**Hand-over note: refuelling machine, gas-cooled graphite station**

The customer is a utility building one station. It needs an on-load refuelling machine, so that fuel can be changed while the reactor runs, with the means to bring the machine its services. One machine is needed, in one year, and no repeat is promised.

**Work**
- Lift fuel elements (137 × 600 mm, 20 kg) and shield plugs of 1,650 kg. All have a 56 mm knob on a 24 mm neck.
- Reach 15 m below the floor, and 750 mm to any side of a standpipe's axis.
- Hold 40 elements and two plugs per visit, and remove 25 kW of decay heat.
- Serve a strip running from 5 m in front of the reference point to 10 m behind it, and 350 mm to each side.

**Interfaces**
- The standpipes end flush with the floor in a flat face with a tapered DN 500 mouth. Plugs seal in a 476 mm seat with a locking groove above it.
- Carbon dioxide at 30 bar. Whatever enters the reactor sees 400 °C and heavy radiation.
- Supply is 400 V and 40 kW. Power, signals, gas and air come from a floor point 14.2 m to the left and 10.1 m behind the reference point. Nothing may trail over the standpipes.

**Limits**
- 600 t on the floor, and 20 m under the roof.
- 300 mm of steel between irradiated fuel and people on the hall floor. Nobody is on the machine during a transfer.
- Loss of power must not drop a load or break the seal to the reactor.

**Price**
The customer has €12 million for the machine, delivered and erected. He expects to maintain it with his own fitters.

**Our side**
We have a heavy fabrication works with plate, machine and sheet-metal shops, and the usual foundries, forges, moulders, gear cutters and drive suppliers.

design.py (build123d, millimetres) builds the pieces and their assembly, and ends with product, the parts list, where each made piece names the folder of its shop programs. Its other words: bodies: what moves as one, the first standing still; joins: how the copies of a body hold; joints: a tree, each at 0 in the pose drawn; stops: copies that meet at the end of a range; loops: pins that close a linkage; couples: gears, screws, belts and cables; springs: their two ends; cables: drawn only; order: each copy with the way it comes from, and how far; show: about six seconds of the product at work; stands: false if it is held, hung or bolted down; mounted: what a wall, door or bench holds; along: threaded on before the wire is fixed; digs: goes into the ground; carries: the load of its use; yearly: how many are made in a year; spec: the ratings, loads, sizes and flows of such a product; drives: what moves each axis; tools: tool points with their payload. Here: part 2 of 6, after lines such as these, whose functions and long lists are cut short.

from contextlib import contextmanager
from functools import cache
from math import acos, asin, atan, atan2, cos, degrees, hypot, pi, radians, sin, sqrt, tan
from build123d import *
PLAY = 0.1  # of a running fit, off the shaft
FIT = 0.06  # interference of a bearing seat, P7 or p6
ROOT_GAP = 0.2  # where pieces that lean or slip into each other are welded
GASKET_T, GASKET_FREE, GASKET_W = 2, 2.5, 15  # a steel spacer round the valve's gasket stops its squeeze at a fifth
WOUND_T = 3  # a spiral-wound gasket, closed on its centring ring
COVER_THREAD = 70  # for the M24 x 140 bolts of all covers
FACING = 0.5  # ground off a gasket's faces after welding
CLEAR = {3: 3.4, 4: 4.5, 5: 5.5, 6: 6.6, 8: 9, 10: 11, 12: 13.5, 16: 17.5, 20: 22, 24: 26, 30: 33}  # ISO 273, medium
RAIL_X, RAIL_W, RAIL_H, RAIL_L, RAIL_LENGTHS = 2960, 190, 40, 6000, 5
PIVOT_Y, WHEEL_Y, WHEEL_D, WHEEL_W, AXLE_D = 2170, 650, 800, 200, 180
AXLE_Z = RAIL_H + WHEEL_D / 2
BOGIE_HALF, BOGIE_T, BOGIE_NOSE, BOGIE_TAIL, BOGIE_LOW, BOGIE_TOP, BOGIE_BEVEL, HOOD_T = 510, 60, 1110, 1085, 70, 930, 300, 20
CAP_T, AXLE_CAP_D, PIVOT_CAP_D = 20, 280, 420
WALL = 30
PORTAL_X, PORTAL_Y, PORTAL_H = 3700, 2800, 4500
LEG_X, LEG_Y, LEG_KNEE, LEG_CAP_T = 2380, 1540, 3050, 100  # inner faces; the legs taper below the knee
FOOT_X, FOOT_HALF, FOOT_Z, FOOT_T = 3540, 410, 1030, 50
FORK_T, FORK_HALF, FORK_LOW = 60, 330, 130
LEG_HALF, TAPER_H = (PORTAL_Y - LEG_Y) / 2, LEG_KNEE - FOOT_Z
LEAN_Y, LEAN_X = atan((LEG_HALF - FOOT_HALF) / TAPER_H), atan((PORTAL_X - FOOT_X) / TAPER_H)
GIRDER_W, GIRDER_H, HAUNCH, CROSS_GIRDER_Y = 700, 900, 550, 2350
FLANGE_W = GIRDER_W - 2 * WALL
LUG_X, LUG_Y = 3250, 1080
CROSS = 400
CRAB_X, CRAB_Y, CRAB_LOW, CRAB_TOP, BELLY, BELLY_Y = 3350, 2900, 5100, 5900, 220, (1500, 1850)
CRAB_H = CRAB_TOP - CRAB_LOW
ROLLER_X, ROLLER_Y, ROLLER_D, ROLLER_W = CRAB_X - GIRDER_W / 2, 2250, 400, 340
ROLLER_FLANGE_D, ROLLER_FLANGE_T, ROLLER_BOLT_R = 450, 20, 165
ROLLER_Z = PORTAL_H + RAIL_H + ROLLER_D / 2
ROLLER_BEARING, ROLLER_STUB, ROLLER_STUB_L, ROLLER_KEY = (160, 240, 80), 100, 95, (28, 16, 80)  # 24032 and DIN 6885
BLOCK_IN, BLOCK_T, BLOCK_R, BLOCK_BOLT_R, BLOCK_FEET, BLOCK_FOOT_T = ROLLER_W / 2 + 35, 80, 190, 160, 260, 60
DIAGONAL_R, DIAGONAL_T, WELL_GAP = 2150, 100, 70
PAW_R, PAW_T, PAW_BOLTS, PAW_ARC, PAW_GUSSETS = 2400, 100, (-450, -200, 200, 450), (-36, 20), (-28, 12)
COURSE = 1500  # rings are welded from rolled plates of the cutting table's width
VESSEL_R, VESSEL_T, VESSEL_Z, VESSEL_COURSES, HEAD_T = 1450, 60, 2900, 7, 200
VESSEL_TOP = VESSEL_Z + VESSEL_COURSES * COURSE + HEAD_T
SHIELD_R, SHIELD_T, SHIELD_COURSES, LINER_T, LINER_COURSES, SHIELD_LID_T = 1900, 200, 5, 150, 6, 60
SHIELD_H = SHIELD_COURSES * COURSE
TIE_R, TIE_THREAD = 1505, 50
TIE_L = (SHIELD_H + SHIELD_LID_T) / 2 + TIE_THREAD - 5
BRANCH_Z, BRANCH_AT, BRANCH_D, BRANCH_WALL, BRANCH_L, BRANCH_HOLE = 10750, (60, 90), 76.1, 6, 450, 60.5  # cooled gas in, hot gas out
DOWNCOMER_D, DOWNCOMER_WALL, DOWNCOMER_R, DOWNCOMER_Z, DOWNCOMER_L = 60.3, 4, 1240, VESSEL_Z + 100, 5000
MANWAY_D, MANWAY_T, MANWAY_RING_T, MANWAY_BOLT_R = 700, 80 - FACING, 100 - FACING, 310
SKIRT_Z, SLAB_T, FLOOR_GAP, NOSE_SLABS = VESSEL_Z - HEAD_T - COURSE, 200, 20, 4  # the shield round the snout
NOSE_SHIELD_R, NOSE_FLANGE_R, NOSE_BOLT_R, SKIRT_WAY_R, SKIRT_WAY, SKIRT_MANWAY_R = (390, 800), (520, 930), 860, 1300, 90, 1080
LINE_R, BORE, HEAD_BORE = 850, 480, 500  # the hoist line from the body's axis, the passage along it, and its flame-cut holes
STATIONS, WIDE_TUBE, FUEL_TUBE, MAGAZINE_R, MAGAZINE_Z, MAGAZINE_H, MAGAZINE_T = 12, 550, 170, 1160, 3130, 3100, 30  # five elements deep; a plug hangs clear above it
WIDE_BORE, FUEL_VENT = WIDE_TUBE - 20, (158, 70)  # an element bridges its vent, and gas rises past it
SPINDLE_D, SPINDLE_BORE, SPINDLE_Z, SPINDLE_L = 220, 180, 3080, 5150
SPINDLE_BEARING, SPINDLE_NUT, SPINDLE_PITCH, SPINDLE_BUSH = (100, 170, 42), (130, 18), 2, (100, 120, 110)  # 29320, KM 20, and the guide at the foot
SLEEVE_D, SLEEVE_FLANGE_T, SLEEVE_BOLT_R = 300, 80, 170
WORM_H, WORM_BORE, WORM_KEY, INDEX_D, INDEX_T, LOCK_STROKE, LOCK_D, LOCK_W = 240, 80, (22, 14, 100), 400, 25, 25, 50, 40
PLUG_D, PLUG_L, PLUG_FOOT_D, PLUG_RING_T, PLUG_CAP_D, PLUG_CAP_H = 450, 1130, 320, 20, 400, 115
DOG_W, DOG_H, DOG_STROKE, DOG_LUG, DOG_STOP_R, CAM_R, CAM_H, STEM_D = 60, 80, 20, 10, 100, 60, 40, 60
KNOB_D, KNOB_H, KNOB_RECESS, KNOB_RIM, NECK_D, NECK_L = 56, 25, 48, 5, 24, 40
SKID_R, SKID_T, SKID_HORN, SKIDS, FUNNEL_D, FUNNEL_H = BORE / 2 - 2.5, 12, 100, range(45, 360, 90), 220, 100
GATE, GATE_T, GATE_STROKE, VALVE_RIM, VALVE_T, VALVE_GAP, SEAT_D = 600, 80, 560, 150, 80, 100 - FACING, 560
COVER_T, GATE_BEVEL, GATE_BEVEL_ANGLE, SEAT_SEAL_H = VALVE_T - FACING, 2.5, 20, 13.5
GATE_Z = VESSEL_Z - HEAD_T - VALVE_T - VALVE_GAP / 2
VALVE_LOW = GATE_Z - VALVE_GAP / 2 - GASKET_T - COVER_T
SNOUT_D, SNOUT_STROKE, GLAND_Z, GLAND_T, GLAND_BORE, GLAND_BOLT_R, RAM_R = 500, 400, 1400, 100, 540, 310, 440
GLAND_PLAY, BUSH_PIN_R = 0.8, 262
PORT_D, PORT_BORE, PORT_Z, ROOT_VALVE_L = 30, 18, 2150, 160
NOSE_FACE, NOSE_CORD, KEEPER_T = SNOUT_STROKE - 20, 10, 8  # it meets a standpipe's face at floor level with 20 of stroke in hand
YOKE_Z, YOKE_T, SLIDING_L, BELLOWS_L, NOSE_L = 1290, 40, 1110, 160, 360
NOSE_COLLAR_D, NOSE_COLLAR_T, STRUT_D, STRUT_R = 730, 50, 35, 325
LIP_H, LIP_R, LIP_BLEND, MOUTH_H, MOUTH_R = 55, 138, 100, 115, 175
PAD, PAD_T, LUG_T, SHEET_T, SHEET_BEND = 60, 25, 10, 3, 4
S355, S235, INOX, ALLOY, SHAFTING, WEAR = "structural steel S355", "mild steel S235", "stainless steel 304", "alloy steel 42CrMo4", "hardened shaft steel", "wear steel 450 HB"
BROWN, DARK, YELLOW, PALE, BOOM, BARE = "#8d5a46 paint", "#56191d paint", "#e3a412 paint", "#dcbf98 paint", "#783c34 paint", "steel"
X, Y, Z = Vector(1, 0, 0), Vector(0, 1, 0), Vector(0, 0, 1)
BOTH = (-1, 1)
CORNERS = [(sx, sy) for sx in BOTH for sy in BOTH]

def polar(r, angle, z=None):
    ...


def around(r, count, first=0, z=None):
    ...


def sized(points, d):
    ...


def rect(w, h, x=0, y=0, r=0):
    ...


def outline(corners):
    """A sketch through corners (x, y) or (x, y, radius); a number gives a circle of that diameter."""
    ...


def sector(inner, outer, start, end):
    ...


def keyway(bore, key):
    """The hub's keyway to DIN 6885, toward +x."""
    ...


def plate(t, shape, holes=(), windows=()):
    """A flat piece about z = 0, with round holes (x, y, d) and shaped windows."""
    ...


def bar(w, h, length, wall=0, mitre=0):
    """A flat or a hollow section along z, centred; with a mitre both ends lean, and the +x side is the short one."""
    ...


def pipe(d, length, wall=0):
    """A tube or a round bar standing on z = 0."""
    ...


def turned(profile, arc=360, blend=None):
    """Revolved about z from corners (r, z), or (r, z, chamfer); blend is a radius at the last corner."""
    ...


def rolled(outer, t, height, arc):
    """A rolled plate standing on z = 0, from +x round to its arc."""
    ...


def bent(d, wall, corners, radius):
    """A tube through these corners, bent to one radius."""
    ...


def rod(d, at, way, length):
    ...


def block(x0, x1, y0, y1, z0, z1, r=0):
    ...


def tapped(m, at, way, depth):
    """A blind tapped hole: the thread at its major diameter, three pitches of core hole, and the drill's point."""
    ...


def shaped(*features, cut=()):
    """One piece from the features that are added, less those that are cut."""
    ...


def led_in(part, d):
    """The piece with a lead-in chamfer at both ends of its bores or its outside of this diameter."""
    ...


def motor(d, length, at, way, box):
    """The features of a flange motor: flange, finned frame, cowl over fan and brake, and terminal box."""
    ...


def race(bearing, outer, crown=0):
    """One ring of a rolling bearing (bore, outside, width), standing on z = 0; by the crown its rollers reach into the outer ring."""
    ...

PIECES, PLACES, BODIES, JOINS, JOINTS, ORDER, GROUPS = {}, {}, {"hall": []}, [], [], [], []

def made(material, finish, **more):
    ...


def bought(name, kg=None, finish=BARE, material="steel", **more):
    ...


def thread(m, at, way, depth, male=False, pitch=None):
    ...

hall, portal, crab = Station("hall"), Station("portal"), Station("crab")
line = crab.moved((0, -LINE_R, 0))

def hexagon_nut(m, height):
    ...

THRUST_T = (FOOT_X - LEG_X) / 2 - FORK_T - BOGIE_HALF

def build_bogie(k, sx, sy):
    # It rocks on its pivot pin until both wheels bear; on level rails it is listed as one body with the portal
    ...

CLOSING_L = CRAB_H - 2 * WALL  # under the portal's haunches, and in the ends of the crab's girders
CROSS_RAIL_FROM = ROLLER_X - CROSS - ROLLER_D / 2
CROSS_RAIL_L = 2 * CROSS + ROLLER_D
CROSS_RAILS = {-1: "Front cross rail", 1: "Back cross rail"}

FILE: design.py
def build_leg(sx, sy):
    """Gives the plates that girders and platforms are welded to."""
    here = portal.moved((0, sy * PIVOT_Y, 0), sx=sx, sy=sy)
    low, high, middle = FOOT_Z + TAPER_H / 2, (LEG_KNEE + PORTAL_H) / 2, (LEG_X + PORTAL_X) / 2
    with here.aside("leg") as s:
        foot = s.lay("Leg foot", (RAIL_X, 0, FOOT_Z - FOOT_T / 2))
        forks = [s.lay("Leg fork", (x, 0, 0), Y, Z, -Z, weld=foot) for x in (LEG_X + FORK_T / 2, FOOT_X - FORK_T / 2)]
        inner = s.lay("Leg inner plate", (LEG_X + WALL / 2, 0, low), Y, Z, weld=foot)
        faces = [s.lay("Leg face plate", (LEG_X + WALL, side * (LEG_HALF + FOOT_HALF - WALL) / 2, low), X, (0, side * sin(LEAN_Y), cos(LEAN_Y)), side * Y, weld=[foot, inner]) for side in BOTH]
        outer = s.lay("Leg outer plate", ((PORTAL_X + FOOT_X - WALL) / 2, 0, low), Y, (sin(LEAN_X), 0, cos(LEAN_X)), X, weld=[foot, *faces])
        sides = [s.lay("Leg plate", (x, 0, high), Y, Z, weld=below) for x, below in ((LEG_X + WALL / 2, inner), (PORTAL_X - WALL / 2, outer))]
        ends = [s.lay("Leg plate", (middle, side * (LEG_HALF - WALL / 2), high), X, Z, side * Y, weld=[below, *sides]) for side, below in zip(BOTH, faces)]
        cap = s.lay("Leg cap", (middle, 0, PORTAL_H - LEG_CAP_T / 2), weld=sides + ends)
        s.lay(CROSS_RAILS[sy], (CROSS_RAIL_FROM + CROSS_RAIL_L / 2, ROLLER_Y - PIVOT_Y, PORTAL_H + RAIL_H / 2), weld=cap)
    here.many("Thrust washer", [(RAIL_X + side * (BOGIE_HALF + THRUST_T / 2), 0, AXLE_Z) for side in BOTH], X, way=[Z * 320, Y * 1500])
    here.put("Pivot pin", (LEG_X, 0, AXLE_Z), X, travel=1400)
    for x, side in ((LEG_X, -1), (FOOT_X, 1)):
        here.put("Pivot cap", (x + side * CAP_T / 2, 0, AXLE_Z), side * X)
        here.put("Bolt M24x60", (x + side * CAP_T, 0, AXLE_Z), side * X)
    return {"cross": sides[0], "side": ends[0], "end deck": inner, "side deck": faces[0], "front": ends[1], "low front": faces[1], "fork": forks[0]}


def build_girder(here, kind, half, legs):
    """A girder along its own x between two legs; gives its top flange and its webs."""
    with here.aside("girder") as s:
        top = s.lay(f"{kind} top flange", (0, 0, -WALL / 2), Y, Z, weld=legs)
        webs = {(end, side): s.lay(f"{kind} web", (0, side * (GIRDER_W - WALL) / 2, 0), end * X, Z, side * Y, weld=[top, legs[end > 0]]) for end, side in CORNERS}
        JOINS.extend([webs[-1, side], webs[1, side], "weld"] for side in BOTH)
        s.lay(f"{kind} bottom flange", (0, 0, WALL / 2 - GIRDER_H), Y, Z, -Z, 700, weld=list(webs.values()))
        for end in BOTH:
            down, up = Vector(end, 0, -1).normalized(), Vector(end, 0, 1).normalized()
            s.lay("Closing plate", Vector(end * (half - HAUNCH), 0, -GIRDER_H) + down * CLOSING_L / 2 + up * WALL / 2, Y, up, -Z, 700, weld=[webs[end, side] for side in BOTH])
    return top, webs


LEGS, CROSS_GIRDERS = {}, {}


def build_portal():
    for k, corner in enumerate(CORNERS, 1):
        build_bogie(k, *corner)
        LEGS[corner] = build_leg(*corner)
    for side in BOTH:
        CROSS_GIRDERS[side] = build_girder(portal.moved((0, side * CROSS_GIRDER_Y, PORTAL_H)), "Cross", LEG_X, [LEGS[sx, side]["cross"] for sx in BOTH])
        portal.many("Cross stop", [(sx * (CROSS_RAIL_FROM - 40), side * ROLLER_Y, PORTAL_H + 160) for sx in BOTH], weld=CROSS_GIRDERS[side][0])
        top, _ = build_girder(portal.moved((side * (PORTAL_X - GIRDER_W / 2), 0, PORTAL_H), 90), "Side", LEG_Y, [LEGS[side, sy]["side"] for sy in BOTH])
        portal.many("Lifting lug", [(side * LUG_X, sy * LUG_Y, PORTAL_H) for sy in BOTH], -Y, way=Z, weld=top)


# ======== Crab: a frame of box girders on four driven rollers


@made(S355, BROWN)
def make_crab_side_web():
    corners = [(0, CRAB_LOW - BELLY), (BELLY_Y[0], CRAB_LOW - BELLY), (BELLY_Y[1], CRAB_LOW), (CRAB_Y, CRAB_LOW), (CRAB_Y, CRAB_TOP), (0, CRAB_TOP)]
    return plate(WALL, corners, [(CRAB_Y - 330, CRAB_TOP - 360, 110)])


@made(S355, BROWN)
def make_crab_side_top():
    return bar(FLANGE_W, WALL, 2 * CRAB_Y)


@made(S355, BROWN)
def make_crab_side_bottom():
    along = [sy * ROLLER_Y + side * (BLOCK_IN + BLOCK_T / 2) for sy, side in CORNERS]
    return shaped(bar(FLANGE_W, WALL, 2 * CRAB_Y), cut=[rod(24, (side * BLOCK_FEET, -WALL / 2, z), Y, WALL) for side in BOTH for z in along])


@made(S355, BROWN)
def make_crab_end_web():
    return bar(CRAB_H, WALL, 2 * (CRAB_X - GIRDER_W))


@made(S355, BROWN)
def make_crab_end_flange():
    return bar(FLANGE_W, WALL, 2 * (CRAB_X - GIRDER_W))


DIAGONAL_LEG = CRAB_X + CRAB_Y - 2 * GIRDER_W - DIAGONAL_R * sqrt(2)  # from the frame's inner corner to the diagonal's middle line


@made(S355, BROWN)
def make_crab_diagonal():
    return shaped(bar(DIAGONAL_T, CRAB_H, DIAGONAL_LEG * sqrt(2), mitre=pi / 4), cut=[tapped(24, (0, CRAB_H / 2, z), -Y, 48) for z in PAW_BOLTS])


@made(S235, BROWN)
def make_crab_corner_deck():
    leg = DIAGONAL_LEG - DIAGONAL_T / sqrt(2)
    return plate(12, [(0, 0), (-leg, 0), (0, -leg)])


def well_plate(girder):
    """It floors the well between two diagonals, from the girder to within a cable's way of the shield."""
    near, span = SHIELD_R + WELL_GAP, (DIAGONAL_R - DIAGONAL_T / 2) * sqrt(2) - ROOT_GAP
    return plate(12, [(near, near - span), (girder, girder - span), (girder, span - girder), (near, span - near)])


@made(S235, BROWN)
def make_side_well_plate():
    return well_plate(CRAB_X - GIRDER_W)


@made(S235, BROWN)
def make_back_well_plate():
    return well_plate(CRAB_Y - GIRDER_W)


@made(S355, PALE)
def make_safety_shoe():
    return plate(WALL, [(-480, 0), (-480, -200), (-320, -360), (320, -360), (480, -200), (480, 0)])  # stands 20 over the side girder, to take the crab while a roller is changed


ROLLER_HOLES = around(ROLLER_BOLT_R, 8, 22.5)


@made(ALLOY, "blackened steel")
def make_crab_roller():
    r, journal, seat = ROLLER_D / 2, (ROLLER_BEARING[0] + FIT) / 2, BLOCK_IN + BLOCK_T
    end, stub, half = seat + ROLLER_STUB_L, ROLLER_STUB / 2, ROLLER_W / 2
    body = turned([(0, -seat), (journal, -seat, 1), (journal, -BLOCK_IN), (journal + 10, -BLOCK_IN), (journal + 10, -half), (r, -half, 3), (r, half, 3),
                   (journal + 10, half), (journal + 10, BLOCK_IN), (journal, BLOCK_IN), (journal, seat, 1), (stub, seat), (stub, end, 1), (0, end)])
    return shaped(body, cut=[key_seat(ROLLER_KEY, ROLLER_STUB, seat + ROLLER_STUB_L / 2), *[tapped(16, (*p, side * half), -side * Z, 35) for p in ROLLER_HOLES for side in BOTH]])


@made(WEAR, "blackened steel")
def make_roller_flange():
    return plate(ROLLER_FLANGE_T, ROLLER_FLANGE_D, [(0, 0, ROLLER_BEARING[0] + 21), *sized(ROLLER_HOLES, CLEAR[16])])


def parallel_key(key):
    with BuildSketch() as sketch:
        SlotOverall(key[2], key[0])
    return plate(key[1], sketch.sketch)


def key_seat(key, shaft, z):
    """The room of a key that lies along z, on the +x side of a shaft."""
    return Plane((shaft / 2 - 2, 0, z), Z, X).location * parallel_key(key)


@bought("parallel key DIN 6885 A 28 x 16 x 80", 0.26)
def make_roller_key():
    return parallel_key(ROLLER_KEY)


@made(S355, DARK)
def make_roller_block():
    top, foot = CRAB_LOW - ROLLER_Z, CRAB_LOW - ROLLER_Z - BLOCK_FOOT_T
    right = [(BLOCK_R, -BLOCK_R, BLOCK_R - 10), (BLOCK_R, foot, 20), (BLOCK_FEET + 50, foot), (BLOCK_FEET + 50, top)]
    body = plate(BLOCK_T, right + [(-c[0], *c[1:]) for c in right[::-1]], [(0, 0, ROLLER_BEARING[1] - FIT), *sized(around(BLOCK_BOLT_R, 4, 45), 16)])
    return shaped(led_in(body, ROLLER_BEARING[1]), cut=[rod(CLEAR[24], (side * BLOCK_FEET, foot, 0), Y, BLOCK_FOOT_T) for side in BOTH])


@made(S235, DARK)
def make_roller_cover():
    cover = turned([(0, 5), (105, 5), (105, 0), (BLOCK_R, 0, 1), (BLOCK_R, 25, 3), (0, 25)])
    return shaped(cover, cut=[rod(CLEAR[16], p, Z, 25) for p in around(BLOCK_BOLT_R, 4, 45, 0)])


@bought("sealed spherical roller bearing 24032, 160 x 240 x 80", 5)
def make_roller_bearing_inner():
    return race(ROLLER_BEARING, False)


@bought("sealed spherical roller bearing 24032, 160 x 240 x 80", 8)
def make_roller_bearing_outer():
    return race(ROLLER_BEARING, True)


CROSS_DRIVE = "planetary gear motor 3500:1, 0.18 kW 400 V, with brake and encoder, 3500 N m at 0.4 rpm, hollow output 100"


@bought(CROSS_DRIVE, 150, DARK, "cast iron")
def make_cross_gear_motor():
    case = turned([(0, 100), (70 + PLAY / 2, 100), (70 + PLAY / 2, 3), (105, 3), (105, 0), (BLOCK_R, 0), (BLOCK_R, 25), (130, 25), (130, 120), (BLOCK_R + 10, 140),
                   (BLOCK_R + 10, 420, 20), (130, 460), (0, 460)])
    return shaped(case, *motor(200, 330, (0, 0, 455), Z, X), cut=[rod(CLEAR[16], p, Z, 25) for p in around(BLOCK_BOLT_R, 4, 45, 0)])


@bought(CROSS_DRIVE, 6)
def make_cross_output():
    return shaped(Pos(0, 0, 50) * plate(100, 140, [(0, 0, ROLLER_STUB)], [keyway(ROLLER_STUB, ROLLER_KEY)]))


def fit_roller(frame, k, sx, sy):
    name, seat = f"roller {k}", BLOCK_IN + BLOCK_T
    here = frame.moved((sx * ROLLER_X, sy * ROLLER_Y, ROLLER_Z), sx=sx, sy=sy)
    with here.aside("roller", -Z, 800) as s:
        s.put("Crab roller", z=-Y, x=Z, body=name)
        for side in BOTH:
            s.put("Roller flange", (0, side * (ROLLER_W + ROLLER_FLANGE_T) / 2, 0), side * Y, body=name)
            s.many("Bolt M16x50", [(a, side * (ROLLER_W / 2 + ROLLER_FLANGE_T), b) for a, b in ROLLER_HOLES], side * Y, body=name)
            with s.aside("roller block", side * Y, 300) as b:  # the bearing is pressed into the block by its outer ring, then onto the journal by its inner ring
                housing = b.lay("Roller block", (0, side * (BLOCK_IN + BLOCK_T / 2), 0), X, Z, side * Y)
                inner, outer = b.unit({"Roller bearing inner": name, "Roller bearing outer": "crab"}, (0, side * BLOCK_IN, 0), side * Y)
            JOINS.extend([[inner, f"Crab roller-{k}", "press"], [outer, housing, "press"]])
        s.put("Roller key", (0, -seat - ROLLER_STUB_L / 2, ROLLER_STUB / 2 - 2), Z, Y, body=name)
        s.unit({"Cross gear motor": "crab", "Cross output": name}, (0, -seat, 0), -Y, Z)
        s.put("Roller cover", (0, seat, 0), Y)
        for side in BOTH:
            s.flange_bolts("Bolt M16x50", (0, side * (seat + 25), 0), side * Y, BLOCK_BOLT_R, 50)
    here.many("Bolt M24x90", [(a * BLOCK_FEET, b * (BLOCK_IN + BLOCK_T / 2), CRAB_LOW - ROLLER_Z - BLOCK_FOOT_T) for a, b in CORNERS], -Z)
    crab.joint(name, "hinge", name, here.origin, Y)


FRAME = {}


def build_crab():
    middle, inner_x, inner_y = CRAB_LOW + CRAB_H / 2, CRAB_X - GIRDER_W, CRAB_Y - GIRDER_W
    portal.joint("cross travel", "slide", "crab", (0, 0, ROLLER_Z), X, range=[-CROSS, CROSS], lifts_off=True)
    with crab.aside("crab") as frame:
        for sx in BOTH:
            with frame.moved((sx * ROLLER_X, 0, 0), sx=sx).aside("crab side girder") as s:
                bottom = s.lay("Crab side bottom", (0, 0, CRAB_LOW + WALL / 2), X, Z)
                webs = {(side, sy): s.lay("Crab side web", (side * (GIRDER_W - WALL) / 2, 0, 0), sy * Y, Z, side * X, weld=bottom) for side, sy in CORNERS}
                JOINS.extend([webs[side, -1], webs[side, 1], "weld"] for side in BOTH)
                top = s.lay("Crab side top", (0, 0, CRAB_TOP - WALL / 2), X, Z, weld=list(webs.values()))
                for sy in BOTH:
                    FRAME["end plate", sx, sy] = s.lay("Closing plate", (0, sy * (CRAB_Y - WALL / 2), middle), way=sy * Y, weld=[top, bottom])
                s.lay("Safety shoe", ((GIRDER_W - WALL) / 2, 0, CRAB_LOW - BELLY), Y, Z, -Z, weld=[webs[1, sy] for sy in BOTH])
            FRAME["side top", sx], FRAME["side webs", sx] = top, webs
        for sy in BOTH:
            between = [FRAME["side webs", sx][-1, sy] for sx in BOTH]
            with frame.moved((0, sy * (CRAB_Y - GIRDER_W / 2), 0), sy=sy).aside("crab end girder") as s:
                bottom = s.lay("Crab end flange", (0, 0, CRAB_LOW + WALL / 2), Y, Z, weld=between)
                webs = [s.lay("Crab end web", (0, side * (GIRDER_W - WALL) / 2, middle), Z, Y, side * Y, weld=[bottom, *between]) for side in BOTH]
                FRAME["end top", sy], FRAME["end webs", sy] = s.lay("Crab end flange", (0, 0, CRAB_TOP - WALL / 2), Y, Z, weld=webs + between), webs
        for sx, sy in CORNERS:
            s = frame.moved((sx * inner_x, sy * inner_y, 0), sx=sx, sy=sy)
            walls = [FRAME["side webs", sx][-1, sy], FRAME["end webs", sy][0]]
            diagonal = FRAME["diagonal", sx, sy] = s.lay("Crab diagonal", (-DIAGONAL_LEG / 2, -DIAGONAL_LEG / 2, middle), X + Y, Z, travel=900, weld=walls)
            s.lay("Crab corner deck", (0, 0, CRAB_TOP - 6), weld=[diagonal, *walls])
        for sx in BOTH:
            frame.put("Side well plate", (0, 0, CRAB_TOP - 6), x=sx * X, weld=[FRAME["diagonal", sx, sy] for sy in BOTH])
        frame.put("Back well plate", (0, 0, CRAB_TOP - 6), x=Y, weld=[FRAME["diagonal", sx, 1] for sx in BOTH])
        for k, corner in enumerate(CORNERS, 1):
            fit_roller(frame, k, *corner)


# ======== Gate valve, under the bottom head on the hoist line

VALVE_OUTLINE = rect(GATE + 2 * VALVE_RIM, GATE + GATE_STROKE + 2 * VALVE_RIM, y=GATE_STROKE / 2, r=80)
VALVE_ROOM, VALVE_SEAL_IN, VALVE_SEAL_OUT = (rect(GATE + 4 + 2 * more, GATE + GATE_STROKE + 2 * more, y=GATE_STROKE / 2, r=30 + more) for more in (0, 5, 5 + GASKET_W))
VALVE_END = GATE / 2 + GATE_STROKE + VALVE_RIM
VALVE_ROW = (GATE + VALVE_RIM) / 2
VALVE_BOLTS = [(sx * VALVE_ROW, -VALVE_ROW + k * (2 * VALVE_ROW + GATE_STROKE) / 8) for sx in BOTH for k in range(9)] + [
    (k * VALVE_ROW / 5, y) for k in (-3, -1, 1, 3) for y in (-VALVE_ROW, VALVE_ROW + GATE_STROKE)]
SEAT_L, SEAT_WALL, GATE_LIFT = VALVE_T + (VALVE_GAP - GATE_T) / 2, (SEAT_D - BORE) / 2, 0.5
VALVE_JACK_BOLT, RAM_BOLTS, FOLLOWER_T, PACKING_H = 70, around(60, 3), 30, 25
RAMS = around(RAM_R, 3, 30)


@made(S355, DARK)
def make_valve_top():
    return plate(VALVE_T, VALVE_OUTLINE, [(0, 0, SEAT_D + 2 * ROOT_GAP)])


@made(S355, DARK)
def make_valve_frame():
    return shaped(plate(VALVE_GAP, VALVE_OUTLINE, windows=[VALVE_ROOM]), cut=[
        rod(51, (0, VALVE_END, 0), -Y, VALVE_RIM), *[tapped(16, (sx * VALVE_JACK_BOLT, VALVE_END, 0), -Y, 35) for sx in BOTH],
        *[tapped(24, (x, y, -VALVE_GAP / 2), Z, COVER_THREAD) for x, y in VALVE_BOLTS]])


@made("rubber FKM", "black rubber")
def make_valve_gasket():
    return plate(GASKET_FREE, VALVE_SEAL_OUT, windows=[VALVE_SEAL_IN])


@made(INOX, "stainless steel")
def make_valve_spacer():
    return plate(GASKET_T, VALVE_OUTLINE, sized(VALVE_BOLTS, CLEAR[24]), [VALVE_SEAL_OUT])


@made(S355, DARK)
def make_valve_cover():
    return plate(COVER_T, VALVE_OUTLINE, [(0, 0, SEAT_D + 2 * ROOT_GAP), *sized(VALVE_BOLTS, CLEAR[24])])


@made(INOX, "stainless steel")
def make_valve_seat():
    return pipe(SEAT_D, SEAT_L - FACING, SEAT_WALL)  # the vessel's gas presses the gate on its ground face, a second barrier within the soft seal


@bought("gate valve seat ring 560 x 580 x 13.5, FKM with a steel core and a PTFE sliding face, 40 bar", 0.5, "black rubber", "rubber FKM")
def make_seat_seal():
    r = SEAT_D / 2
    return turned([(r - 0.5, 0), (r + 10, 0), (r + 10, SEAT_SEAL_H, 3), (r - 0.5, SEAT_SEAL_H, 3)])


RUNNER_T = (VALVE_GAP - GATE_T) / 2 + GASKET_T - 2 * PLAY  # just under the seat


@made(INOX, "stainless steel")
def make_gate_runner():
    return plate(RUNNER_T, rect(40, GATE))


@made(ALLOY, "chrome")
def make_gate():
    edge, low = -GATE / 2, (PLAY - GATE_T) / 2
    bevel = Plane.YZ * plate(GATE, [(edge, low), (edge + GATE_BEVEL / tan(radians(GATE_BEVEL_ANGLE)), low), (edge, low + GATE_BEVEL)])  # leads it over the seal
    return shaped(plate(GATE_T - PLAY, rect(GATE, GATE, r=40)), cut=[tapped(24, (0, GATE / 2, 0), -Y, 48), bevel])


VALVE_JACK = "electric screw jack 20 kN x 560, 0.75 kW 400 V brake motor, torque and end switches, handwheel, double rod seal"


@bought(VALVE_JACK, 70, PALE)
def make_valve_jack():
    end = GATE_STROKE + 100
    return shaped(block(-95, 95, -48, 48, 0, 20), pipe(90, end), block(-80, 80, -80, 80, end - 5, end + 150, 15), *motor(160, 280, (75, 0, end + 70), X, Z),
                  rod(30, (-70, 0, end + 70), -X, 80), rod(220, (-140, 0, end + 70), -X, 20),
                  cut=[pipe(71, 3.2, 5.5), pipe(50 + PLAY, 30), rod(70 + PLAY, (0, 0, 30), Z, GATE_STROKE + 40), *[rod(CLEAR[16], (sx * VALVE_JACK_BOLT, 0, 0), Z, 20) for sx in BOTH]])


def o_ring(bore, cord):
    with BuildPart() as ring:
        Torus((bore + cord) / 2, cord / 2)
    return ring.part


@bought("O-ring 60 x 4, FKM", 0.005, "black rubber", "rubber FKM")
def make_jack_seal():
    return o_ring(60, 4)


@bought(VALVE_JACK, 13, "chrome", threads=[thread(24, (0, 0, GATE / 2 - VALVE_END), -Z, 40, True)])
def make_valve_spindle():
    tip = GATE / 2 - VALVE_END
    return turned([(0, tip - 40), (12, tip - 40), (12, tip), (25, tip), (25, 30), (35, 30), (35, 70), (0, 70)])


# ======== Snout: a tube that slides through a gland, with two tied bellows and a sealing nose


@made(S355, DARK)
def make_snout_fixed_tube():
    return shaped(pipe(SNOUT_D + 100, VALVE_LOW - GLAND_Z - GLAND_T, 45), cut=[Pos(BUSH_PIN_R, 0, 0) * turned([(0, 0), (4.1, 0), (4.1, 20), (0, 22.5)]),
                                                                               rod(PORT_BORE, (0, 0, PORT_Z - GLAND_Z - GLAND_T), Y, SNOUT_D)])


@bought("coaxial solenoid valve DN 20 PN 40 with weld ends, tight both ways, spring to shut, 24 V 1.5 A", 3, "stainless steel")
def make_root_valve():
    """Through it the room under the gate is filled and vented; it shuts on loss of power or of pressure in the hose."""
    return shaped(pipe(PORT_D, ROOT_VALVE_L), rod(70, (0, 0, 35), Z, ROOT_VALVE_L - 70), block(30, 60, -15, 15, 65, 95), cut=[pipe(PORT_BORE, ROOT_VALVE_L)])


@made(S355, DARK)
def make_gland_box():
    return shaped(plate(GLAND_T, 1100, [(0, 0, GLAND_BORE + GLAND_PLAY), *sized(RAMS, 40)]), cut=[
        *[tapped(16, p, Z, 25) for p in around(GLAND_BOLT_R, 6, z=-GLAND_T / 2)],
        *[tapped(16, (x + a, y + b, GLAND_T / 2), -Z, 35) for x, y in RAMS for a, b in RAM_BOLTS]])


@made("phosphor bronze", "bronze")
def make_gland_bush():
    return shaped(pipe(GLAND_BORE, GLAND_T - 2 * PACKING_H, (GLAND_BORE - SNOUT_D - GLAND_PLAY) / 2), cut=[rod(8, (BUSH_PIN_R, 0, 0), Z, GLAND_T)])


@bought("chevron packing ring 500 x 540 x 25, FKM, 40 bar", 1.4, "black rubber", "rubber FKM")
def make_packing_ring():
    return pipe(GLAND_BORE + 2, PACKING_H, (GLAND_BORE - SNOUT_D) / 2 + 3.5)


@made(S355, DARK)
def make_gland_follower():
    return plate(FOLLOWER_T, 700, [(0, 0, SNOUT_D + 4), *sized(around(GLAND_BOLT_R, 6), CLEAR[16])])


@made(INOX, "chrome")
def make_snout_sliding_tube():
    return pipe(SNOUT_D - PLAY, SLIDING_L, (SNOUT_D - PLAY - BORE) / 2)


@made(S355, DARK)
def make_snout_yoke():
    return plate(YOKE_T, 1000, [(0, 0, SNOUT_D + ROOT_GAP), *sized(RAMS, CLEAR[24])])


@bought("stainless bellows DN 500 PN 40 with weld ends and limit rings, 160 long", 20, "stainless steel", "stainless steel")
def make_bellows():
    folds = [(SNOUT_D / 2 + 30 * (k % 2), 20 + 15 * k) for k in range(9)]
    outside = [(SNOUT_D / 2, 0), *folds, (SNOUT_D / 2, BELLOWS_L)]
    return turned(outside + [(r - (SNOUT_D - BORE) / 2, z) for r, z in outside[::-1]])


@made(INOX, "stainless steel")
def make_snout_length():
    return pipe(SNOUT_D, NOSE_L, (SNOUT_D - BORE) / 2)  # the lower one ends as the spigot for a DN 500 standpipe with a tapered mouth


@made(INOX, "stainless steel")
def make_nose_collar():
    return plate(NOSE_COLLAR_T, NOSE_COLLAR_D, [(0, 0, SNOUT_D + 2 * ROOT_GAP)])


STRUT_Z = NOSE_FACE + KEEPER_T + NOSE_COLLAR_T


@made(INOX, "stainless steel")
def make_snout_strut():
    """Three carry the rams' thrust past the bellows to the nose; they keep it level, and let it shift 3 sideways into the standpipe."""
    return pipe(STRUT_D, YOKE_Z - STRUT_Z)


@made(INOX, "stainless steel")
def make_nose_keeper():
    return plate(KEEPER_T, 580, [(0, 0, SNOUT_D + 2.6 * NOSE_CORD)])  # within it, 30 bar lift the snout by 63 kN, and the rams hold 145


@bought("O-ring 490 x 10, FKM, stretched on", 0.23, "black rubber", "rubber FKM")
def make_nose_seal():
    return o_ring(SNOUT_D - 1, NOSE_CORD)  # the standpipe's face squeezes it by a fifth, until the keeper lands


RAM = "hydraulic cylinder 63/36 x 400, front flange, 160 bar, with load-holding valve, stroke transducer and pressure switch"


@bought(RAM, 9.4, PALE)
def make_ram_barrel():
    return shaped(pipe(150, 20), pipe(78, SNOUT_STROKE + 100), cut=[pipe(36 + PLAY, 30), rod(63 + PLAY, (0, 0, 30), Z, SNOUT_STROKE + 50), *[rod(CLEAR[16], (*p, 0), Z, 20) for p in RAM_BOLTS]])


RAM_TIP = YOKE_Z + YOKE_T - GLAND_Z - GLAND_T


@bought(RAM, 6, "chrome", threads=[thread(24, (0, 0, RAM_TIP), Z, 56)])
def make_ram_rod():
    return shaped(rod(36, (0, 0, RAM_TIP), Z, SNOUT_STROKE + 40 - RAM_TIP), rod(63, (0, 0, SNOUT_STROKE + 30), Z, 50), cut=[tapped(24, (0, 0, RAM_TIP), Z, 56)])


def fit_valve_and_snout(s, head):
    v = s.moved((0, 0, GATE_Z))
    top = v.lay("Valve top", (0, 0, (VALVE_GAP + VALVE_T) / 2), way=-Z, weld=head)
    v.put("Valve seat", (0, 0, GATE_T / 2 + GATE_LIFT), way=-Z, weld=top)
    v.lay("Valve frame", way=-Z, weld=top)
    v.lay("Gate", way=-Z, body="gate")
    with v.aside("valve jack", Y, 900) as j:
        j.unit({"Valve jack": "crab", "Valve spindle": "gate"}, (0, VALVE_END, 0), Y)
        j.put("Jack seal", (0, VALVE_END + 1.6, 0), -Y, travel=900)
    v.many("Bolt M16x50", [(sx * VALVE_JACK_BOLT, VALVE_END + 20, 0) for sx in BOTH], Y)
    for name in ("Valve spacer", "Valve gasket"):
        v.lay(name, (0, 0, -(VALVE_GAP + GASKET_T) / 2), way=-Z)
    with s.aside("valve cover", -Z) as c:
        cover = c.lay("Valve cover", (0, 0, VALVE_LOW + COVER_T / 2))
        seat = c.put("Valve seat", (0, 0, GATE_Z - GATE_T / 2), -Z, way=Z, weld=cover)
        for sx in BOTH:
            c.lay("Gate runner", (sx * (GATE / 2 - 30), GATE_STROKE - 40, VALVE_LOW + COVER_T + RUNNER_T / 2), weld=cover)
        tube = c.put("Snout fixed tube", (0, 0, GLAND_Z + GLAND_T), way=-Z, weld=cover)
        c.lay("Gland box", (0, 0, GLAND_Z + GLAND_T / 2), way=-Z, weld=tube)
        c.put("Root valve", (0, SNOUT_D / 2 + 50, PORT_Z), Y, weld=tube)
        c.put("Seat seal", (0, 0, VALVE_LOW + COVER_T), press=seat)
    for sx in BOTH:
        s.many("Bolt M24x140", [(x, y, VALVE_LOW) for x, y in VALVE_BOLTS if sx * x > 0], -Z, way=[-Z * 150, sx * X * 1200])
    with s.aside("gland bush", -Z) as b:
        b.put("Dowel 8x40", (BUSH_PIN_R, 0, GLAND_Z + GLAND_T - 25), press=b.put("Gland bush", (0, 0, GLAND_Z + 2 * PACKING_H)))
    for k in (1, 0):
        s.put("Packing ring", (0, 0, GLAND_Z + k * PACKING_H), way=-Z)
    s.lay("Gland follower", (0, 0, GLAND_Z - FOLLOWER_T / 2), way=-Z)
    s.many("Bolt M16x50", around(GLAND_BOLT_R, 6, z=GLAND_Z - FOLLOWER_T), -Z)
    for x, y in RAMS:
        out = Vector(x, y, 0) * 3
        s.unit({"Ram barrel": "crab", "Ram rod": "snout"}, (x, y, GLAND_Z + GLAND_T), way=[Z * 200, out])
        s.many("Bolt M16x50", [(x + a, y + b, GLAND_Z + GLAND_T + 20) for a, b in RAM_BOLTS], way=[Z * 600, out])
    with s.moved(body="snout").aside("snout", -Z) as n:
        last = n.put("Snout sliding tube", (0, 0, YOKE_Z))
        yoke = n.lay("Snout yoke", (0, 0, YOKE_Z + YOKE_T / 2), way=-Z, weld=last)
        z = YOKE_Z
        for name, length in (("Bellows", BELLOWS_L), ("Snout length", NOSE_L)) * 2:
            z -= length
            last = n.put(name, (0, 0, z), way=-Z, weld=last)
        collar = n.lay("Nose collar", (0, 0, STRUT_Z - NOSE_COLLAR_T / 2), way=-Z, weld=last)
        for x, y in RAMS:
            out = Vector(x, y, 0) / RAM_R
            n.put("Snout strut", out * STRUT_R + Z * STRUT_Z, way=out, weld=[yoke, collar])
        n.lay("Nose keeper", (0, 0, NOSE_FACE + KEEPER_T / 2), way=-Z, weld=collar)
        n.lay("Nose seal", (0, 0, NOSE_FACE + KEEPER_T - NOSE_CORD / 2), way=-Z, press=last)
    s.many("Bolt M24x90", [(*p, YOKE_Z) for p in RAMS], -Z, body="snout")
    line.joint("valve", "slide", "gate", (0, 0, GATE_Z), Y, range=[0, GATE_STROKE], after={"snout": NOSE_FACE})
    line.joint("snout", "slide", "snout", (0, 0, GLAND_Z), -Z, range=[0, SNOUT_STROKE])


# ======== Magazine: twelve tubes round a spindle; the open one stands on the hoist line

SECTOR_FUEL = [polar(LINE_R, 360 * k / STATIONS) for k in (-1, 1, 2)]
SPINDLE_TOP = SPINDLE_Z + 2 * SPINDLE_L
WORM_Z = VESSEL_TOP + SLEEVE_FLANGE_T
WORM_KEY_Z = WORM_Z + WORM_H + INDEX_T - WORM_KEY[2] / 2
LOCK_X, LOCK_BOLTS, LOCK_FOOT_T, SEAL_W, BUSH_BOLTS = 230, [(x, y) for x in (255, 335) for y in (-62, 62)], 25, 12, around(82, 4, 45)
SHOULDER_GAP, END_PLAY, BACKING_T = 10, 5, 12
# The magazine hangs on a thrust bearing outside the gas; its foot floats 35 each way in a dry bush, for weld shrinkage, pressure and heat
NUT_Z = WORM_Z - 2 * SHOULDER_GAP - SPINDLE_NUT[1]
SPINDLE_STEP, SPINDLE_THREAD_L = WORM_Z - SHOULDER_GAP - SPINDLE_TOP, SHOULDER_GAP + SPINDLE_NUT[1] + 6
SLEEVE_LEDGE = NUT_Z - SPINDLE_BEARING[2] - BACKING_T - VESSEL_TOP


def magazine_sector(wide, fuel=0):
    """With holes for the fuel tubes, or else with their vents."""
    with BuildSketch() as vents:
        with Locations(*SECTOR_FUEL):
            Circle(FUEL_VENT[0] / 2)
            Rectangle(FUEL_TUBE, FUEL_VENT[1], mode=Mode.INTERSECT)
        fillet(vents.vertices(), 5)
    holes, windows = (sized(SECTOR_FUEL, fuel), []) if fuel else ([], [vents.sketch])
    return plate(MAGAZINE_T, sector(SPINDLE_D / 2, MAGAZINE_R, -45, 75), [(LINE_R, 0, wide), *holes], windows)


@made(INOX, "stainless steel")
def make_magazine_plate():
    return magazine_sector(WIDE_TUBE + 2 * ROOT_GAP, FUEL_TUBE + 2 * ROOT_GAP)


@made(INOX, "stainless steel")
def make_magazine_floor():
    return magazine_sector(250)


@made(INOX, "stainless steel")
def make_magazine_open_floor():
    return magazine_sector(WIDE_BORE)


@made(INOX, "stainless steel")
def make_wide_tube():
    return pipe(WIDE_TUBE, MAGAZINE_H, (WIDE_TUBE - WIDE_BORE) / 2)


@made(INOX, "stainless steel")
def make_fuel_tube():
    return pipe(FUEL_TUBE, MAGAZINE_H, 6)


def bell(bore, neck, rim, height, slope, blend):
    """A flared end, wide at the top; its cone is blended into the bore, so that ropes and leads meet no edge."""
    cone = round((rim - 4 - bore / 2) / tan(radians(slope)))
    return turned([(bore / 2, 0), (neck / 2, 0), (neck / 2, 5), (rim, height - 20), (rim, height, 1), (rim - 4, height), (bore / 2, height - cone)], blend=blend)


@made(INOX, "stainless steel")
def make_funnel():
    return bell(FUEL_TUBE - 12, FUEL_TUBE, FUNNEL_D / 2, FUNNEL_H, 27, LIP_BLEND)  # on each fuel tube, and in the chute's head as the fairlead of the grab's ropes


@made(INOX, "stainless steel")
def make_spindle_tube():
    return pipe(SPINDLE_D, SPINDLE_L, (SPINDLE_D - SPINDLE_BORE) / 2)


@made(INOX, "stainless steel")
def make_spindle_foot():
    r, tip, spigot = SPINDLE_BUSH[0] / 2 - 2 * PLAY, VESSEL_Z + 35 - SPINDLE_Z, SPINDLE_BORE / 2 - ROOT_GAP  # its flange roofs the bush
    return turned([(0, tip), (r, tip, 10), (r, -30), (SPINDLE_D / 2, -30, 1), (SPINDLE_D / 2, 0), (spigot, 0), (spigot, 30, 1), (0, 30)])


@made(INOX, "stainless steel", threads=[thread(SPINDLE_BEARING[0], (0, 0, SPINDLE_STEP), -Z, SPINDLE_THREAD_L, True, SPINDLE_PITCH)])
def make_spindle_head():
    r, step, spigot = SPINDLE_BEARING[0] / 2, SPINDLE_STEP, SPINDLE_BORE / 2 - ROOT_GAP
    end = step + SHOULDER_GAP + WORM_H + INDEX_T + END_PLAY
    body = turned([(0, -30), (spigot, -30, 1), (spigot, 0), (SPINDLE_D / 2, 0), (SPINDLE_D / 2, 50, 1), (r, 50), (r, step, 1), (WORM_BORE / 2, step), (WORM_BORE / 2, end, 1), (0, end)])
    return shaped(body, cut=[key_seat(WORM_KEY, WORM_BORE, WORM_KEY_Z - SPINDLE_TOP), tapped(24, (0, 0, end), -Z, 48)])


@bought("parallel key DIN 6885 A 22 x 14 x 100", 0.23)
def make_spindle_key():
    return parallel_key(WORM_KEY)


@bought("flanged guide bush 100 x 120 x 110, graphite-plugged bronze, runs dry to 300 C", 6.5, "bronze", "bronze")
def make_spindle_bush():
    bore, outside, length = SPINDLE_BUSH
    bush = turned([(bore / 2, 0), (outside / 2 + 40, 0), (outside / 2 + 40, 20), (outside / 2, 20), (outside / 2, length), (bore / 2, length, 2)])
    return shaped(bush, cut=[rod(CLEAR[16], (*p, 0), Z, 20) for p in BUSH_BOLTS])


@made(S355, DARK)
def make_spindle_sleeve():
    seat, floor, r = SPINDLE_BEARING[1] / 2, SLEEVE_LEDGE, SLEEVE_D / 2 - ROOT_GAP
    body = turned([(52, -120), (r, -120, 2), (r, 0), (200, 0), (200, SLEEVE_FLANGE_T, 2), (seat, SLEEVE_FLANGE_T, 1), (seat, floor), (65, floor, 1), (65, floor - 2 * SEAL_W), (52, floor - 2 * SEAL_W)])
    return shaped(body, cut=[tapped(16, p, -Z, 35) for p in around(SLEEVE_BOLT_R, 4, 45, SLEEVE_FLANGE_T)])


@made(S355, BARE)
def make_retainer():
    return plate(BACKING_T, SPINDLE_BEARING[1] - 0.5, [(0, 0, SPINDLE_BEARING[0] + 1.5)])  # under the magazine's weight it holds the seals in against the gas

THRUST_BEARING = "spherical roller thrust bearing 29320, 100 x 170 x 42"


@bought(THRUST_BEARING, 2.2)
def make_spindle_bearing_inner():
    bore, outside, height = SPINDLE_BEARING
    return turned([(bore / 2, 5, 1), (64, 5), (64, height / 2), (outside / 2 - 10, height / 2), (outside / 2 - 10, height, 1), (bore / 2, height, 1)])


@bought(THRUST_BEARING, 1.4)
def make_spindle_bearing_outer():
    _, outside, height = SPINDLE_BEARING
    return turned([(64 + PLAY / 2, 0), (outside / 2, 0, 1), (outside / 2, height / 2), (64 + PLAY / 2, height / 2)])


@bought("bearing lock nut KMK 20, M100 x 2, with locking screws", 0.7, threads=[thread(SPINDLE_BEARING[0], (0, 0, 0), Z, SPINDLE_NUT[1], pitch=SPINDLE_PITCH)])
def make_spindle_nut():
    d, height = SPINDLE_NUT
    return shaped(Pos(0, 0, height / 2) * plate(height, d, [(0, 0, SPINDLE_BEARING[0])], [Rot(0, 0, a) * outline(rect(8, 10, x=d / 2)) for a in range(0, 360, 90)]))


def lip_seal(bore, outside):
    return turned([(bore / 2 + 2, 0), (outside / 2, 0), (outside / 2, SEAL_W), (bore / 2 + 2, SEAL_W), (bore / 2, SEAL_W / 2 + 1), (bore / 2, SEAL_W / 2 - 1)])


@bought("pressure shaft seal 100 x 130 x 12, FKM, 40 bar", 0.1, "black rubber", "rubber FKM")
def make_spindle_seal():
    return lip_seal(SPINDLE_BEARING[0], 130)


WORM_DRIVE = "double worm gear motor 2800:1, 0.37 kW 400 V, with brake and resolver, 3000 N m at 0.5 rpm, hollow output 80"


@bought(WORM_DRIVE, 130, BROWN, "cast iron", threads=[thread(16, (x, y, WORM_H - 25), -Z, 30) for x, y in LOCK_BOLTS])
def make_magazine_gear_motor():
    case = turned([(60 + PLAY / 2, 3), (80, 3), (80, 0), (200, 0), (200, 20), (120, 20), (120, 100), (225, 100, 15), (225, WORM_H - 3, 15), (60 + PLAY / 2, WORM_H - 3),
                   (60 + PLAY / 2, 180 + PLAY), (70 + PLAY, 180 + PLAY), (70 + PLAY, 160 - PLAY), (60 + PLAY / 2, 160 - PLAY)])
    return shaped(case, block(-220, 220, 150, 280, 118, 218), *motor(150, 280, (-215, 215, 168), -X, Z), block(200, 370, -85, 85, WORM_H - 55, WORM_H - 25),
                  cut=[*[rod(CLEAR[16], p, Z, 20) for p in around(SLEEVE_BOLT_R, 4, 45, 0)], *[rod(16, (x, y, WORM_H - 55), Z, 30) for x, y in LOCK_BOLTS]])


@bought(WORM_DRIVE, 12)
def make_magazine_output():
    return shaped(Pos(0, 0, WORM_H / 2) * plate(WORM_H, 120, [(0, 0, WORM_BORE)], [keyway(WORM_BORE, WORM_KEY)]), Pos(0, 0, 160) * pipe(140, 20, 12))


@made("steel C45", "blackened steel")
def make_index_disc():
    notches = [Rot(0, 0, 360 * k / STATIONS) * outline(rect(50, LOCK_W + 0.6, x=INDEX_D / 2, r=4)) for k in range(STATIONS)]
    return plate(INDEX_T, INDEX_D, [(0, 0, WORM_BORE)], [keyway(WORM_BORE, WORM_KEY), *notches])


LOCK = "solenoid locking bolt 50 x 25 stroke, tongue 40 x 24, side load 40 kN, 24 V 2 A, spring to lock, with position switch"


@bought(LOCK, 7.5, "black paint")
def make_lock_solenoid():
    z, base = WORM_H + INDEX_T / 2, WORM_H - 25
    return shaped(block(LOCK_X, LOCK_X + 130, -38, 38, base, z + 38), block(LOCK_X, LOCK_X + 130, -85, 85, base, base + LOCK_FOOT_T), cut=[
        rod(LOCK_D + PLAY, (LOCK_X, 0, z), X, 40), rod(LOCK_D + 10 + PLAY, (LOCK_X + 40, 0, z), X, 40 + LOCK_STROKE), *[rod(CLEAR[16], (x, y, base), Z, LOCK_FOOT_T) for x, y in LOCK_BOLTS]])


@bought(LOCK, 1.9)
def make_lock_bolt():
    z, tip = WORM_H + INDEX_T / 2, INDEX_D / 2 - 20
    return shaped(block(tip, LOCK_X, -LOCK_W / 2, LOCK_W / 2, z - 12, z + 12), rod(LOCK_D, (LOCK_X, 0, z), X, 40), rod(LOCK_D + 10, (LOCK_X + 40, 0, z), X, 40))


# A plug seals in the standpipe's seat of 476, and four dogs lock it in the groove above. Its head's weight wedges them out; the first
# 80 of the grab's lift frees them, which the hoist can do only with the pressure equal. It is drawn locked and listed as one body

PLUG_SEAL_Z = PLUG_L - 3 * PLUG_RING_T
PLUG_NECK_Z = DOG_H + PLUG_CAP_H
PLUG_HEAD_H = PLUG_NECK_Z + NECK_L - KNOB_RIM + KNOB_H


def knob(z):
    """The profile of the knob that the grab takes, from its neck outward; the hooks bear at z, behind a rim."""
    return [(NECK_D / 2, z), (KNOB_RECESS / 2, z), (KNOB_RECESS / 2, z - KNOB_RIM), (KNOB_D / 2, z - KNOB_RIM), (KNOB_D / 2, z - KNOB_RIM + KNOB_H, 8)]


@made(S235, BARE)
def make_shield_plug():
    return pipe(PLUG_D, PLUG_L)


@made(ALLOY, BARE, threads=[thread(NECK_D, (0, 0, PLUG_HEAD_H), -Z, KNOB_H - KNOB_RIM, True)])
def make_plug_head():
    return turned([(0, 0), (CAM_R - DOG_STROKE - 3, 0), (CAM_R, CAM_H), (CAM_R, DOG_H, 1), (STEM_D / 2, DOG_H), (STEM_D / 2, PLUG_NECK_Z, 2),
                   (NECK_D / 2, PLUG_NECK_Z), (NECK_D / 2, PLUG_HEAD_H, 2), (0, PLUG_HEAD_H)])


@made(ALLOY, BARE, threads=[thread(NECK_D, (0, 0, 0), Z, KNOB_H - KNOB_RIM)])
def make_plug_knob():
    return turned([*knob(0), (NECK_D / 2, KNOB_H - KNOB_RIM)])


@made(S235, BARE)
def make_plug_cap():
    r, stem, cam, lug = PLUG_CAP_D / 2, STEM_D / 2 + 0.25, CAM_R + 1, DOG_LUG + 1
    return turned([(DOG_STOP_R, 0), (r, 0), (r, PLUG_CAP_H, 20), (stem, PLUG_CAP_H), (stem, DOG_H), (cam, DOG_H), (cam, lug), (DOG_STOP_R, lug)])


@made(WEAR, BARE)
def make_plug_dog():
    tip, top, lug = SKID_R + DOG_STROKE - 1, DOG_H - 1, sqrt(DOG_STOP_R**2 - DOG_W**2 / 4) - 0.1
    return plate(DOG_W, [(CAM_R, 0), (tip - 25, 0), (tip, 25), (tip, top - 25), (tip - 25, top), (lug, top), (lug, top + DOG_LUG), (CAM_R, top + DOG_LUG)])


@made(S235, BARE)
def make_dog_guide():
    side = DOG_W + 1
    return plate(DOG_H, sector(DOG_STOP_R, PLUG_D / 2 - 10, 0, 90), windows=[rect(2 * PLUG_D, side), rect(side, 2 * PLUG_D)])


@made(S235, BARE)
def make_plug_ring():
    return plate(PLUG_RING_T, 2 * SKID_R, [(0, 0, PLUG_D + 2 * ROOT_GAP)])


@bought("piston lip seal 450 x 476 x 20, FKM, 40 bar", 0.7, "black rubber", "rubber FKM")
def make_plug_seal():
    r = PLUG_D / 2 - 0.5
    return turned([(r, 0), (SKID_R, 0), (SKID_R + 2, 5), (SKID_R, 10), (SKID_R, PLUG_RING_T), (r, PLUG_RING_T)])


@made(S235, BARE)
def make_plug_horn():
    r, cap, top = PLUG_D / 2, PLUG_CAP_D / 2, PLUG_NECK_Z + 30
    return plate(SKID_T, [(r, -PLUG_RING_T), (SKID_R, -PLUG_RING_T), (SKID_R, DOG_H + 40, 40), (cap - 10, top), (cap - 50, top), (cap - 50, PLUG_NECK_Z), (cap, PLUG_NECK_Z), (r, DOG_H + 30)])


@made(S235, BARE)
def make_plug_foot():
    return pipe(PLUG_FOOT_D, SKID_HORN, 10)


@made(S235, BARE)
def make_plug_skid():
    r, foot, end = PLUG_D / 2, PLUG_FOOT_D / 2 + ROOT_GAP, 3 - SKID_HORN
    top = PLUG_SEAL_Z - PLUG_RING_T
    return plate(SKID_T, [(r, 0), (foot, 0), (foot, end), (r - 40, end), (SKID_R, -10, 40), (SKID_R, top), (r, top - 12)])


@bought("fuel element in its graphite sleeve, 137 x 600", 20, "dark grey", "graphite", prop=True)
def make_fuel_element():
    return turned([(0, 0), (68.5, 0, 4), (68.5, 540, 4), (NECK_D / 2, 540), *knob(540 + NECK_L), (0, 600)])


def fit_plug(here, floor):
    with here.aside("plug", Z, MAGAZINE_H + 500) as p:
        plug, top = p.put("Shield plug"), p.moved((0, 0, PLUG_L))
        p.put("Plug foot", z=-Z, weld=plug, rests=floor)
        rings = [p.put("Plug ring", (0, 0, PLUG_SEAL_Z + k * PLUG_RING_T / 2), weld=plug) for k in (-1, 3)]
        guides = [top.moved(turn=a - 45).put("Dog guide", (0, 0, DOG_H / 2), weld=plug) for a in SKIDS]
        for a in SKIDS:
            top.moved(turn=a - 45).lay("Plug dog", (0, 0, 0), X, Z, rests=plug)
        top.put("Plug head", rests=plug)
        cap = top.put("Plug cap", (0, 0, DOG_H), weld=guides)
        for a in SKIDS:
            p.moved(turn=a).lay("Plug skid", (0, 0, 0), X, Z, X, weld=plug)
            top.moved(turn=a).lay("Plug horn", (0, 0, 0), X, Z, X, weld=[rings[1], cap])
        top.put("Plug knob", (0, 0, PLUG_NECK_Z + NECK_L))
        p.put("Plug seal", (0, 0, PLUG_SEAL_Z), travel=400, press=plug)


def fit_magazine():
    with crab.moved(turn=-90, body="magazine").aside("magazine", Z, 8000) as m:
        foot = m.put("Spindle foot", (0, 0, SPINDLE_Z))
        spindle = m.put("Spindle tube", (0, 0, SPINDLE_Z), weld=foot)
        for k in range(3):
            s = m.moved(turn=120 * k)
            floor = s.lay("Magazine floor" if k else "Magazine open floor", (0, 0, MAGAZINE_Z - MAGAZINE_T / 2), way=X, travel=1500, weld=spindle)
            tubes = [s.put("Wide tube", (LINE_R, 0, MAGAZINE_Z), weld=floor), *s.many("Fuel tube", [(*p, MAGAZINE_Z) for p in SECTOR_FUEL], weld=floor)]
            for height in (MAGAZINE_H / 2, MAGAZINE_H - 100):
                s.lay("Magazine plate", (0, 0, MAGAZINE_Z + height), travel=MAGAZINE_H, weld=[spindle, *tubes])
            for tube, p in zip(tubes[1:], SECTOR_FUEL):
                s.put("Funnel", (*p, MAGAZINE_Z + MAGAZINE_H), weld=tube)
            if k:
                fit_plug(s.moved((LINE_R, 0, MAGAZINE_Z + SKID_HORN)), floor)
            s.put("Fuel element", (*SECTOR_FUEL[1], MAGAZINE_Z), travel=MAGAZINE_H + 500, rests=floor)
        upper = m.put("Spindle tube", (0, 0, SPINDLE_Z + SPINDLE_L), weld=spindle)
        m.put("Spindle head", (0, 0, SPINDLE_TOP), x=Y, weld=upper)
    crab.joint("magazine", "hinge", "magazine", (0, 0, SPINDLE_Z), Z, range=[-180, 180], after={"magazine lock": LOCK_STROKE})


def fit_magazine_drive(sleeve):
    s, ledge = crab.moved((0, 0, WORM_Z)), VESSEL_TOP + SLEEVE_LEDGE
    for k in (2, 1):
        crab.put("Spindle seal", (0, 0, ledge - k * SEAL_W), travel=450, press=sleeve)
    crab.put("Retainer", (0, 0, ledge + BACKING_T / 2), travel=450)
    crab.unit({"Spindle bearing inner": "magazine", "Spindle bearing outer": "crab"}, (0, 0, ledge + BACKING_T), travel=400)
    crab.put("Spindle nut", (0, 0, NUT_Z), travel=400, body="magazine")
    crab.put("Spindle key", (WORM_BORE / 2 - 2, 0, WORM_KEY_Z), X, Z, body="magazine")
    s.unit({"Magazine gear motor": "crab", "Magazine output": "magazine"})
    s.flange_bolts("Bolt M16x50", (0, 0, 20), Z, SLEEVE_BOLT_R, 50)
    s.put("Index disc", (0, 0, WORM_H + INDEX_T / 2), body="magazine", rests="Magazine output-1")
    s.put("Shaft cap", (0, 0, WORM_H + INDEX_T + END_PLAY + CAP_T / 2), body="magazine")
    s.put("Bolt M24x60", (0, 0, WORM_H + INDEX_T + END_PLAY + CAP_T), body="magazine")
    s.unit({"Lock solenoid": "crab", "Lock bolt": "lock bolt"})
    s.many("Bolt M16x50", [(x, y, WORM_H - 25 + LOCK_FOOT_T) for x, y in LOCK_BOLTS])
    s.joint("magazine lock", "slide", "lock bolt", (LOCK_X, 0, WORM_H + INDEX_T / 2), X, range=[0, LOCK_STROKE])


# ======== Pressure vessel and shield


def half_head(*holes):
    return plate(HEAD_T, sector(0, VESSEL_R, -180, 0), holes)  # flat halves in place of a pressed head


def bottom_head(*holes):
    return shaped(half_head(*holes), cut=[tapped(16, (x, y, HEAD_T / 2), -Z, 35) for x, y in BUSH_BOLTS if y < 0])


@made(S355, DARK)
def make_bottom_head_front():
    return bottom_head((0, -LINE_R, HEAD_BORE))


@made(S355, DARK)
def make_bottom_head_back():
    return bottom_head()


@made(S355, DARK)
def make_top_head_half():
    return half_head((0, -LINE_R, HEAD_BORE), (0, 0, SLEEVE_D))  # the hoists' way in front, the manway behind


MANWAY_HOLES = around(MANWAY_BOLT_R, 16)


@made(S355, DARK)
def make_manway_ring():
    return shaped(plate(MANWAY_RING_T, MANWAY_D + 60, [(0, 0, HEAD_BORE)]), cut=[tapped(24, (*p, MANWAY_RING_T / 2), -Z, COVER_THREAD) for p in MANWAY_HOLES])


def wound_gasket(bore, bolt_r, m):
    """The bolts locate its centring ring."""
    return plate(WOUND_T, 2 * bolt_r - m - 0.5, [(0, 0, bore + 10)])


@bought("spiral-wound gasket DN 500 PN 40, stainless and graphite, with inner and centring rings", 1.4)
def make_manway_gasket():
    return wound_gasket(HEAD_BORE, MANWAY_BOLT_R, 24)


@made(S355, DARK)
def make_manway_cover():
    return plate(MANWAY_T, MANWAY_D, sized(MANWAY_HOLES, CLEAR[24]))


@made(S355, DARK)
def make_vessel_shell():
    return rolled(VESSEL_R, VESSEL_T, COURSE, 120)


@made(S355, DARK)
def make_vessel_branch_shell():
    return shaped(make_vessel_shell(), cut=[rod(BRANCH_HOLE, (0, 0, (BRANCH_Z - VESSEL_Z) % COURSE), polar(1, a, 0), 2 * VESSEL_R) for a in BRANCH_AT])


@made(S355, DARK)
def make_pipe_stub():
    return pipe(BRANCH_D, BRANCH_L, BRANCH_WALL)


DOWNCOMER_BEND = (DOWNCOMER_D, DOWNCOMER_WALL, [(VESSEL_R - 5 - DOWNCOMER_R, 0), (0, 0), (0, DOWNCOMER_Z + DOWNCOMER_L - BRANCH_Z)], 130)


@made(S355, BARE)
def make_downcomer_bend():
    return bent(*DOWNCOMER_BEND)


@made(S355, BARE)
def make_downcomer():
    return pipe(DOWNCOMER_D, DOWNCOMER_L, DOWNCOMER_WALL)  # brings the cooled gas under the magazine, to rise through the fuel tubes


@made(S355, BARE)
def make_downcomer_stay():
    wall = sqrt((VESSEL_R - VESSEL_T) ** 2 - 20**2) - DOWNCOMER_R
    return plate(LUG_T, [(-45, -45, 30), (45, -45), (wall, -20), (wall, 20), (45, 45), (-45, 45, 30)], [(0, 0, DOWNCOMER_D + 2 * ROOT_GAP)])


TIES = [polar(TIE_R, 45 + side * 22.5) for side in BOTH]


@made(S355, DARK, threads=[thread(30, (*p, HEAD_T / 2), -Z, TIE_THREAD + 10) for p in TIES])
def make_shield_floor():
    return shaped(plate(HEAD_T, sector(VESSEL_R, SHIELD_R, 0, 90)), cut=[tapped(30, (*p, HEAD_T / 2), -Z, TIE_THREAD + 10) for p in TIES])


@made(S235, DARK)
def make_shield_block():
    return rolled(SHIELD_R, SHIELD_T, COURSE, 90)


@made(S235, DARK)
def make_shield_liner():
    return rolled(SHIELD_R - SHIELD_T - 10, LINER_T, SHIELD_H / LINER_COURSES, 90)  # its joints are stepped against those of the blocks


@made(S235, DARK)
def make_shield_lid():
    return plate(SHIELD_LID_T, sector(VESSEL_R + 5, SHIELD_R, 0, 90), sized(TIES, CLEAR[30]))


NOSE_BOLTS = [polar(NOSE_BOLT_R, a) for a in range(-40, 21, 20)]  # on each side of the hoist line


def skirt_floor(middle, hole, bolts=(), sides=(-1,)):
    slab = plate(SLAB_T, sector(0, SHIELD_R - SHIELD_T - ROOT_GAP, middle - 30, middle + 30), [hole])
    return shaped(slab, cut=[tapped(24, (hole[0] + x, hole[1] + y, side * SLAB_T / 2), -side * Z, COVER_THREAD) for x, y in bolts for side in sides])


@made(S235, DARK)
def make_skirt_floor():
    return skirt_floor(0, (SKIRT_WAY_R, 0, SKIRT_WAY))  # a way for cables, hoses and air


@made(S235, DARK)
def make_skirt_manway_floor():
    return skirt_floor(0, (SKIRT_MANWAY_R, 0, HEAD_BORE), MANWAY_HOLES)


@made(S235, DARK)
def make_skirt_nose_floor():
    return skirt_floor(-60, (0, -LINE_R, 2 * NOSE_FLANGE_R[0]), NOSE_BOLTS, BOTH)  # turned over for the left side


@made(S235, DARK)
def make_nose_shield_flange():
    return plate(SLAB_T, sector(*NOSE_FLANGE_R, -90, 90), sized(NOSE_BOLTS, CLEAR[24]))


@made(S235, DARK)
def make_nose_shield():
    return plate(SLAB_T, sector(*NOSE_SHIELD_R, 0, 180))  # as much steel round the snout as round the magazine


@made(S355, BARE, threads=[thread(30, (0, 0, 0), Z, TIE_THREAD, True)])
def make_tie_rod():
    return pipe(30, TIE_L)  # two lengths butt-welded


@bought("hexagon nut M30, class 8", 0.23, threads=[thread(30, (0, 0, 0), Z, 25.6)])
def make_nut_m30():
    return hexagon_nut(30, 25.6)
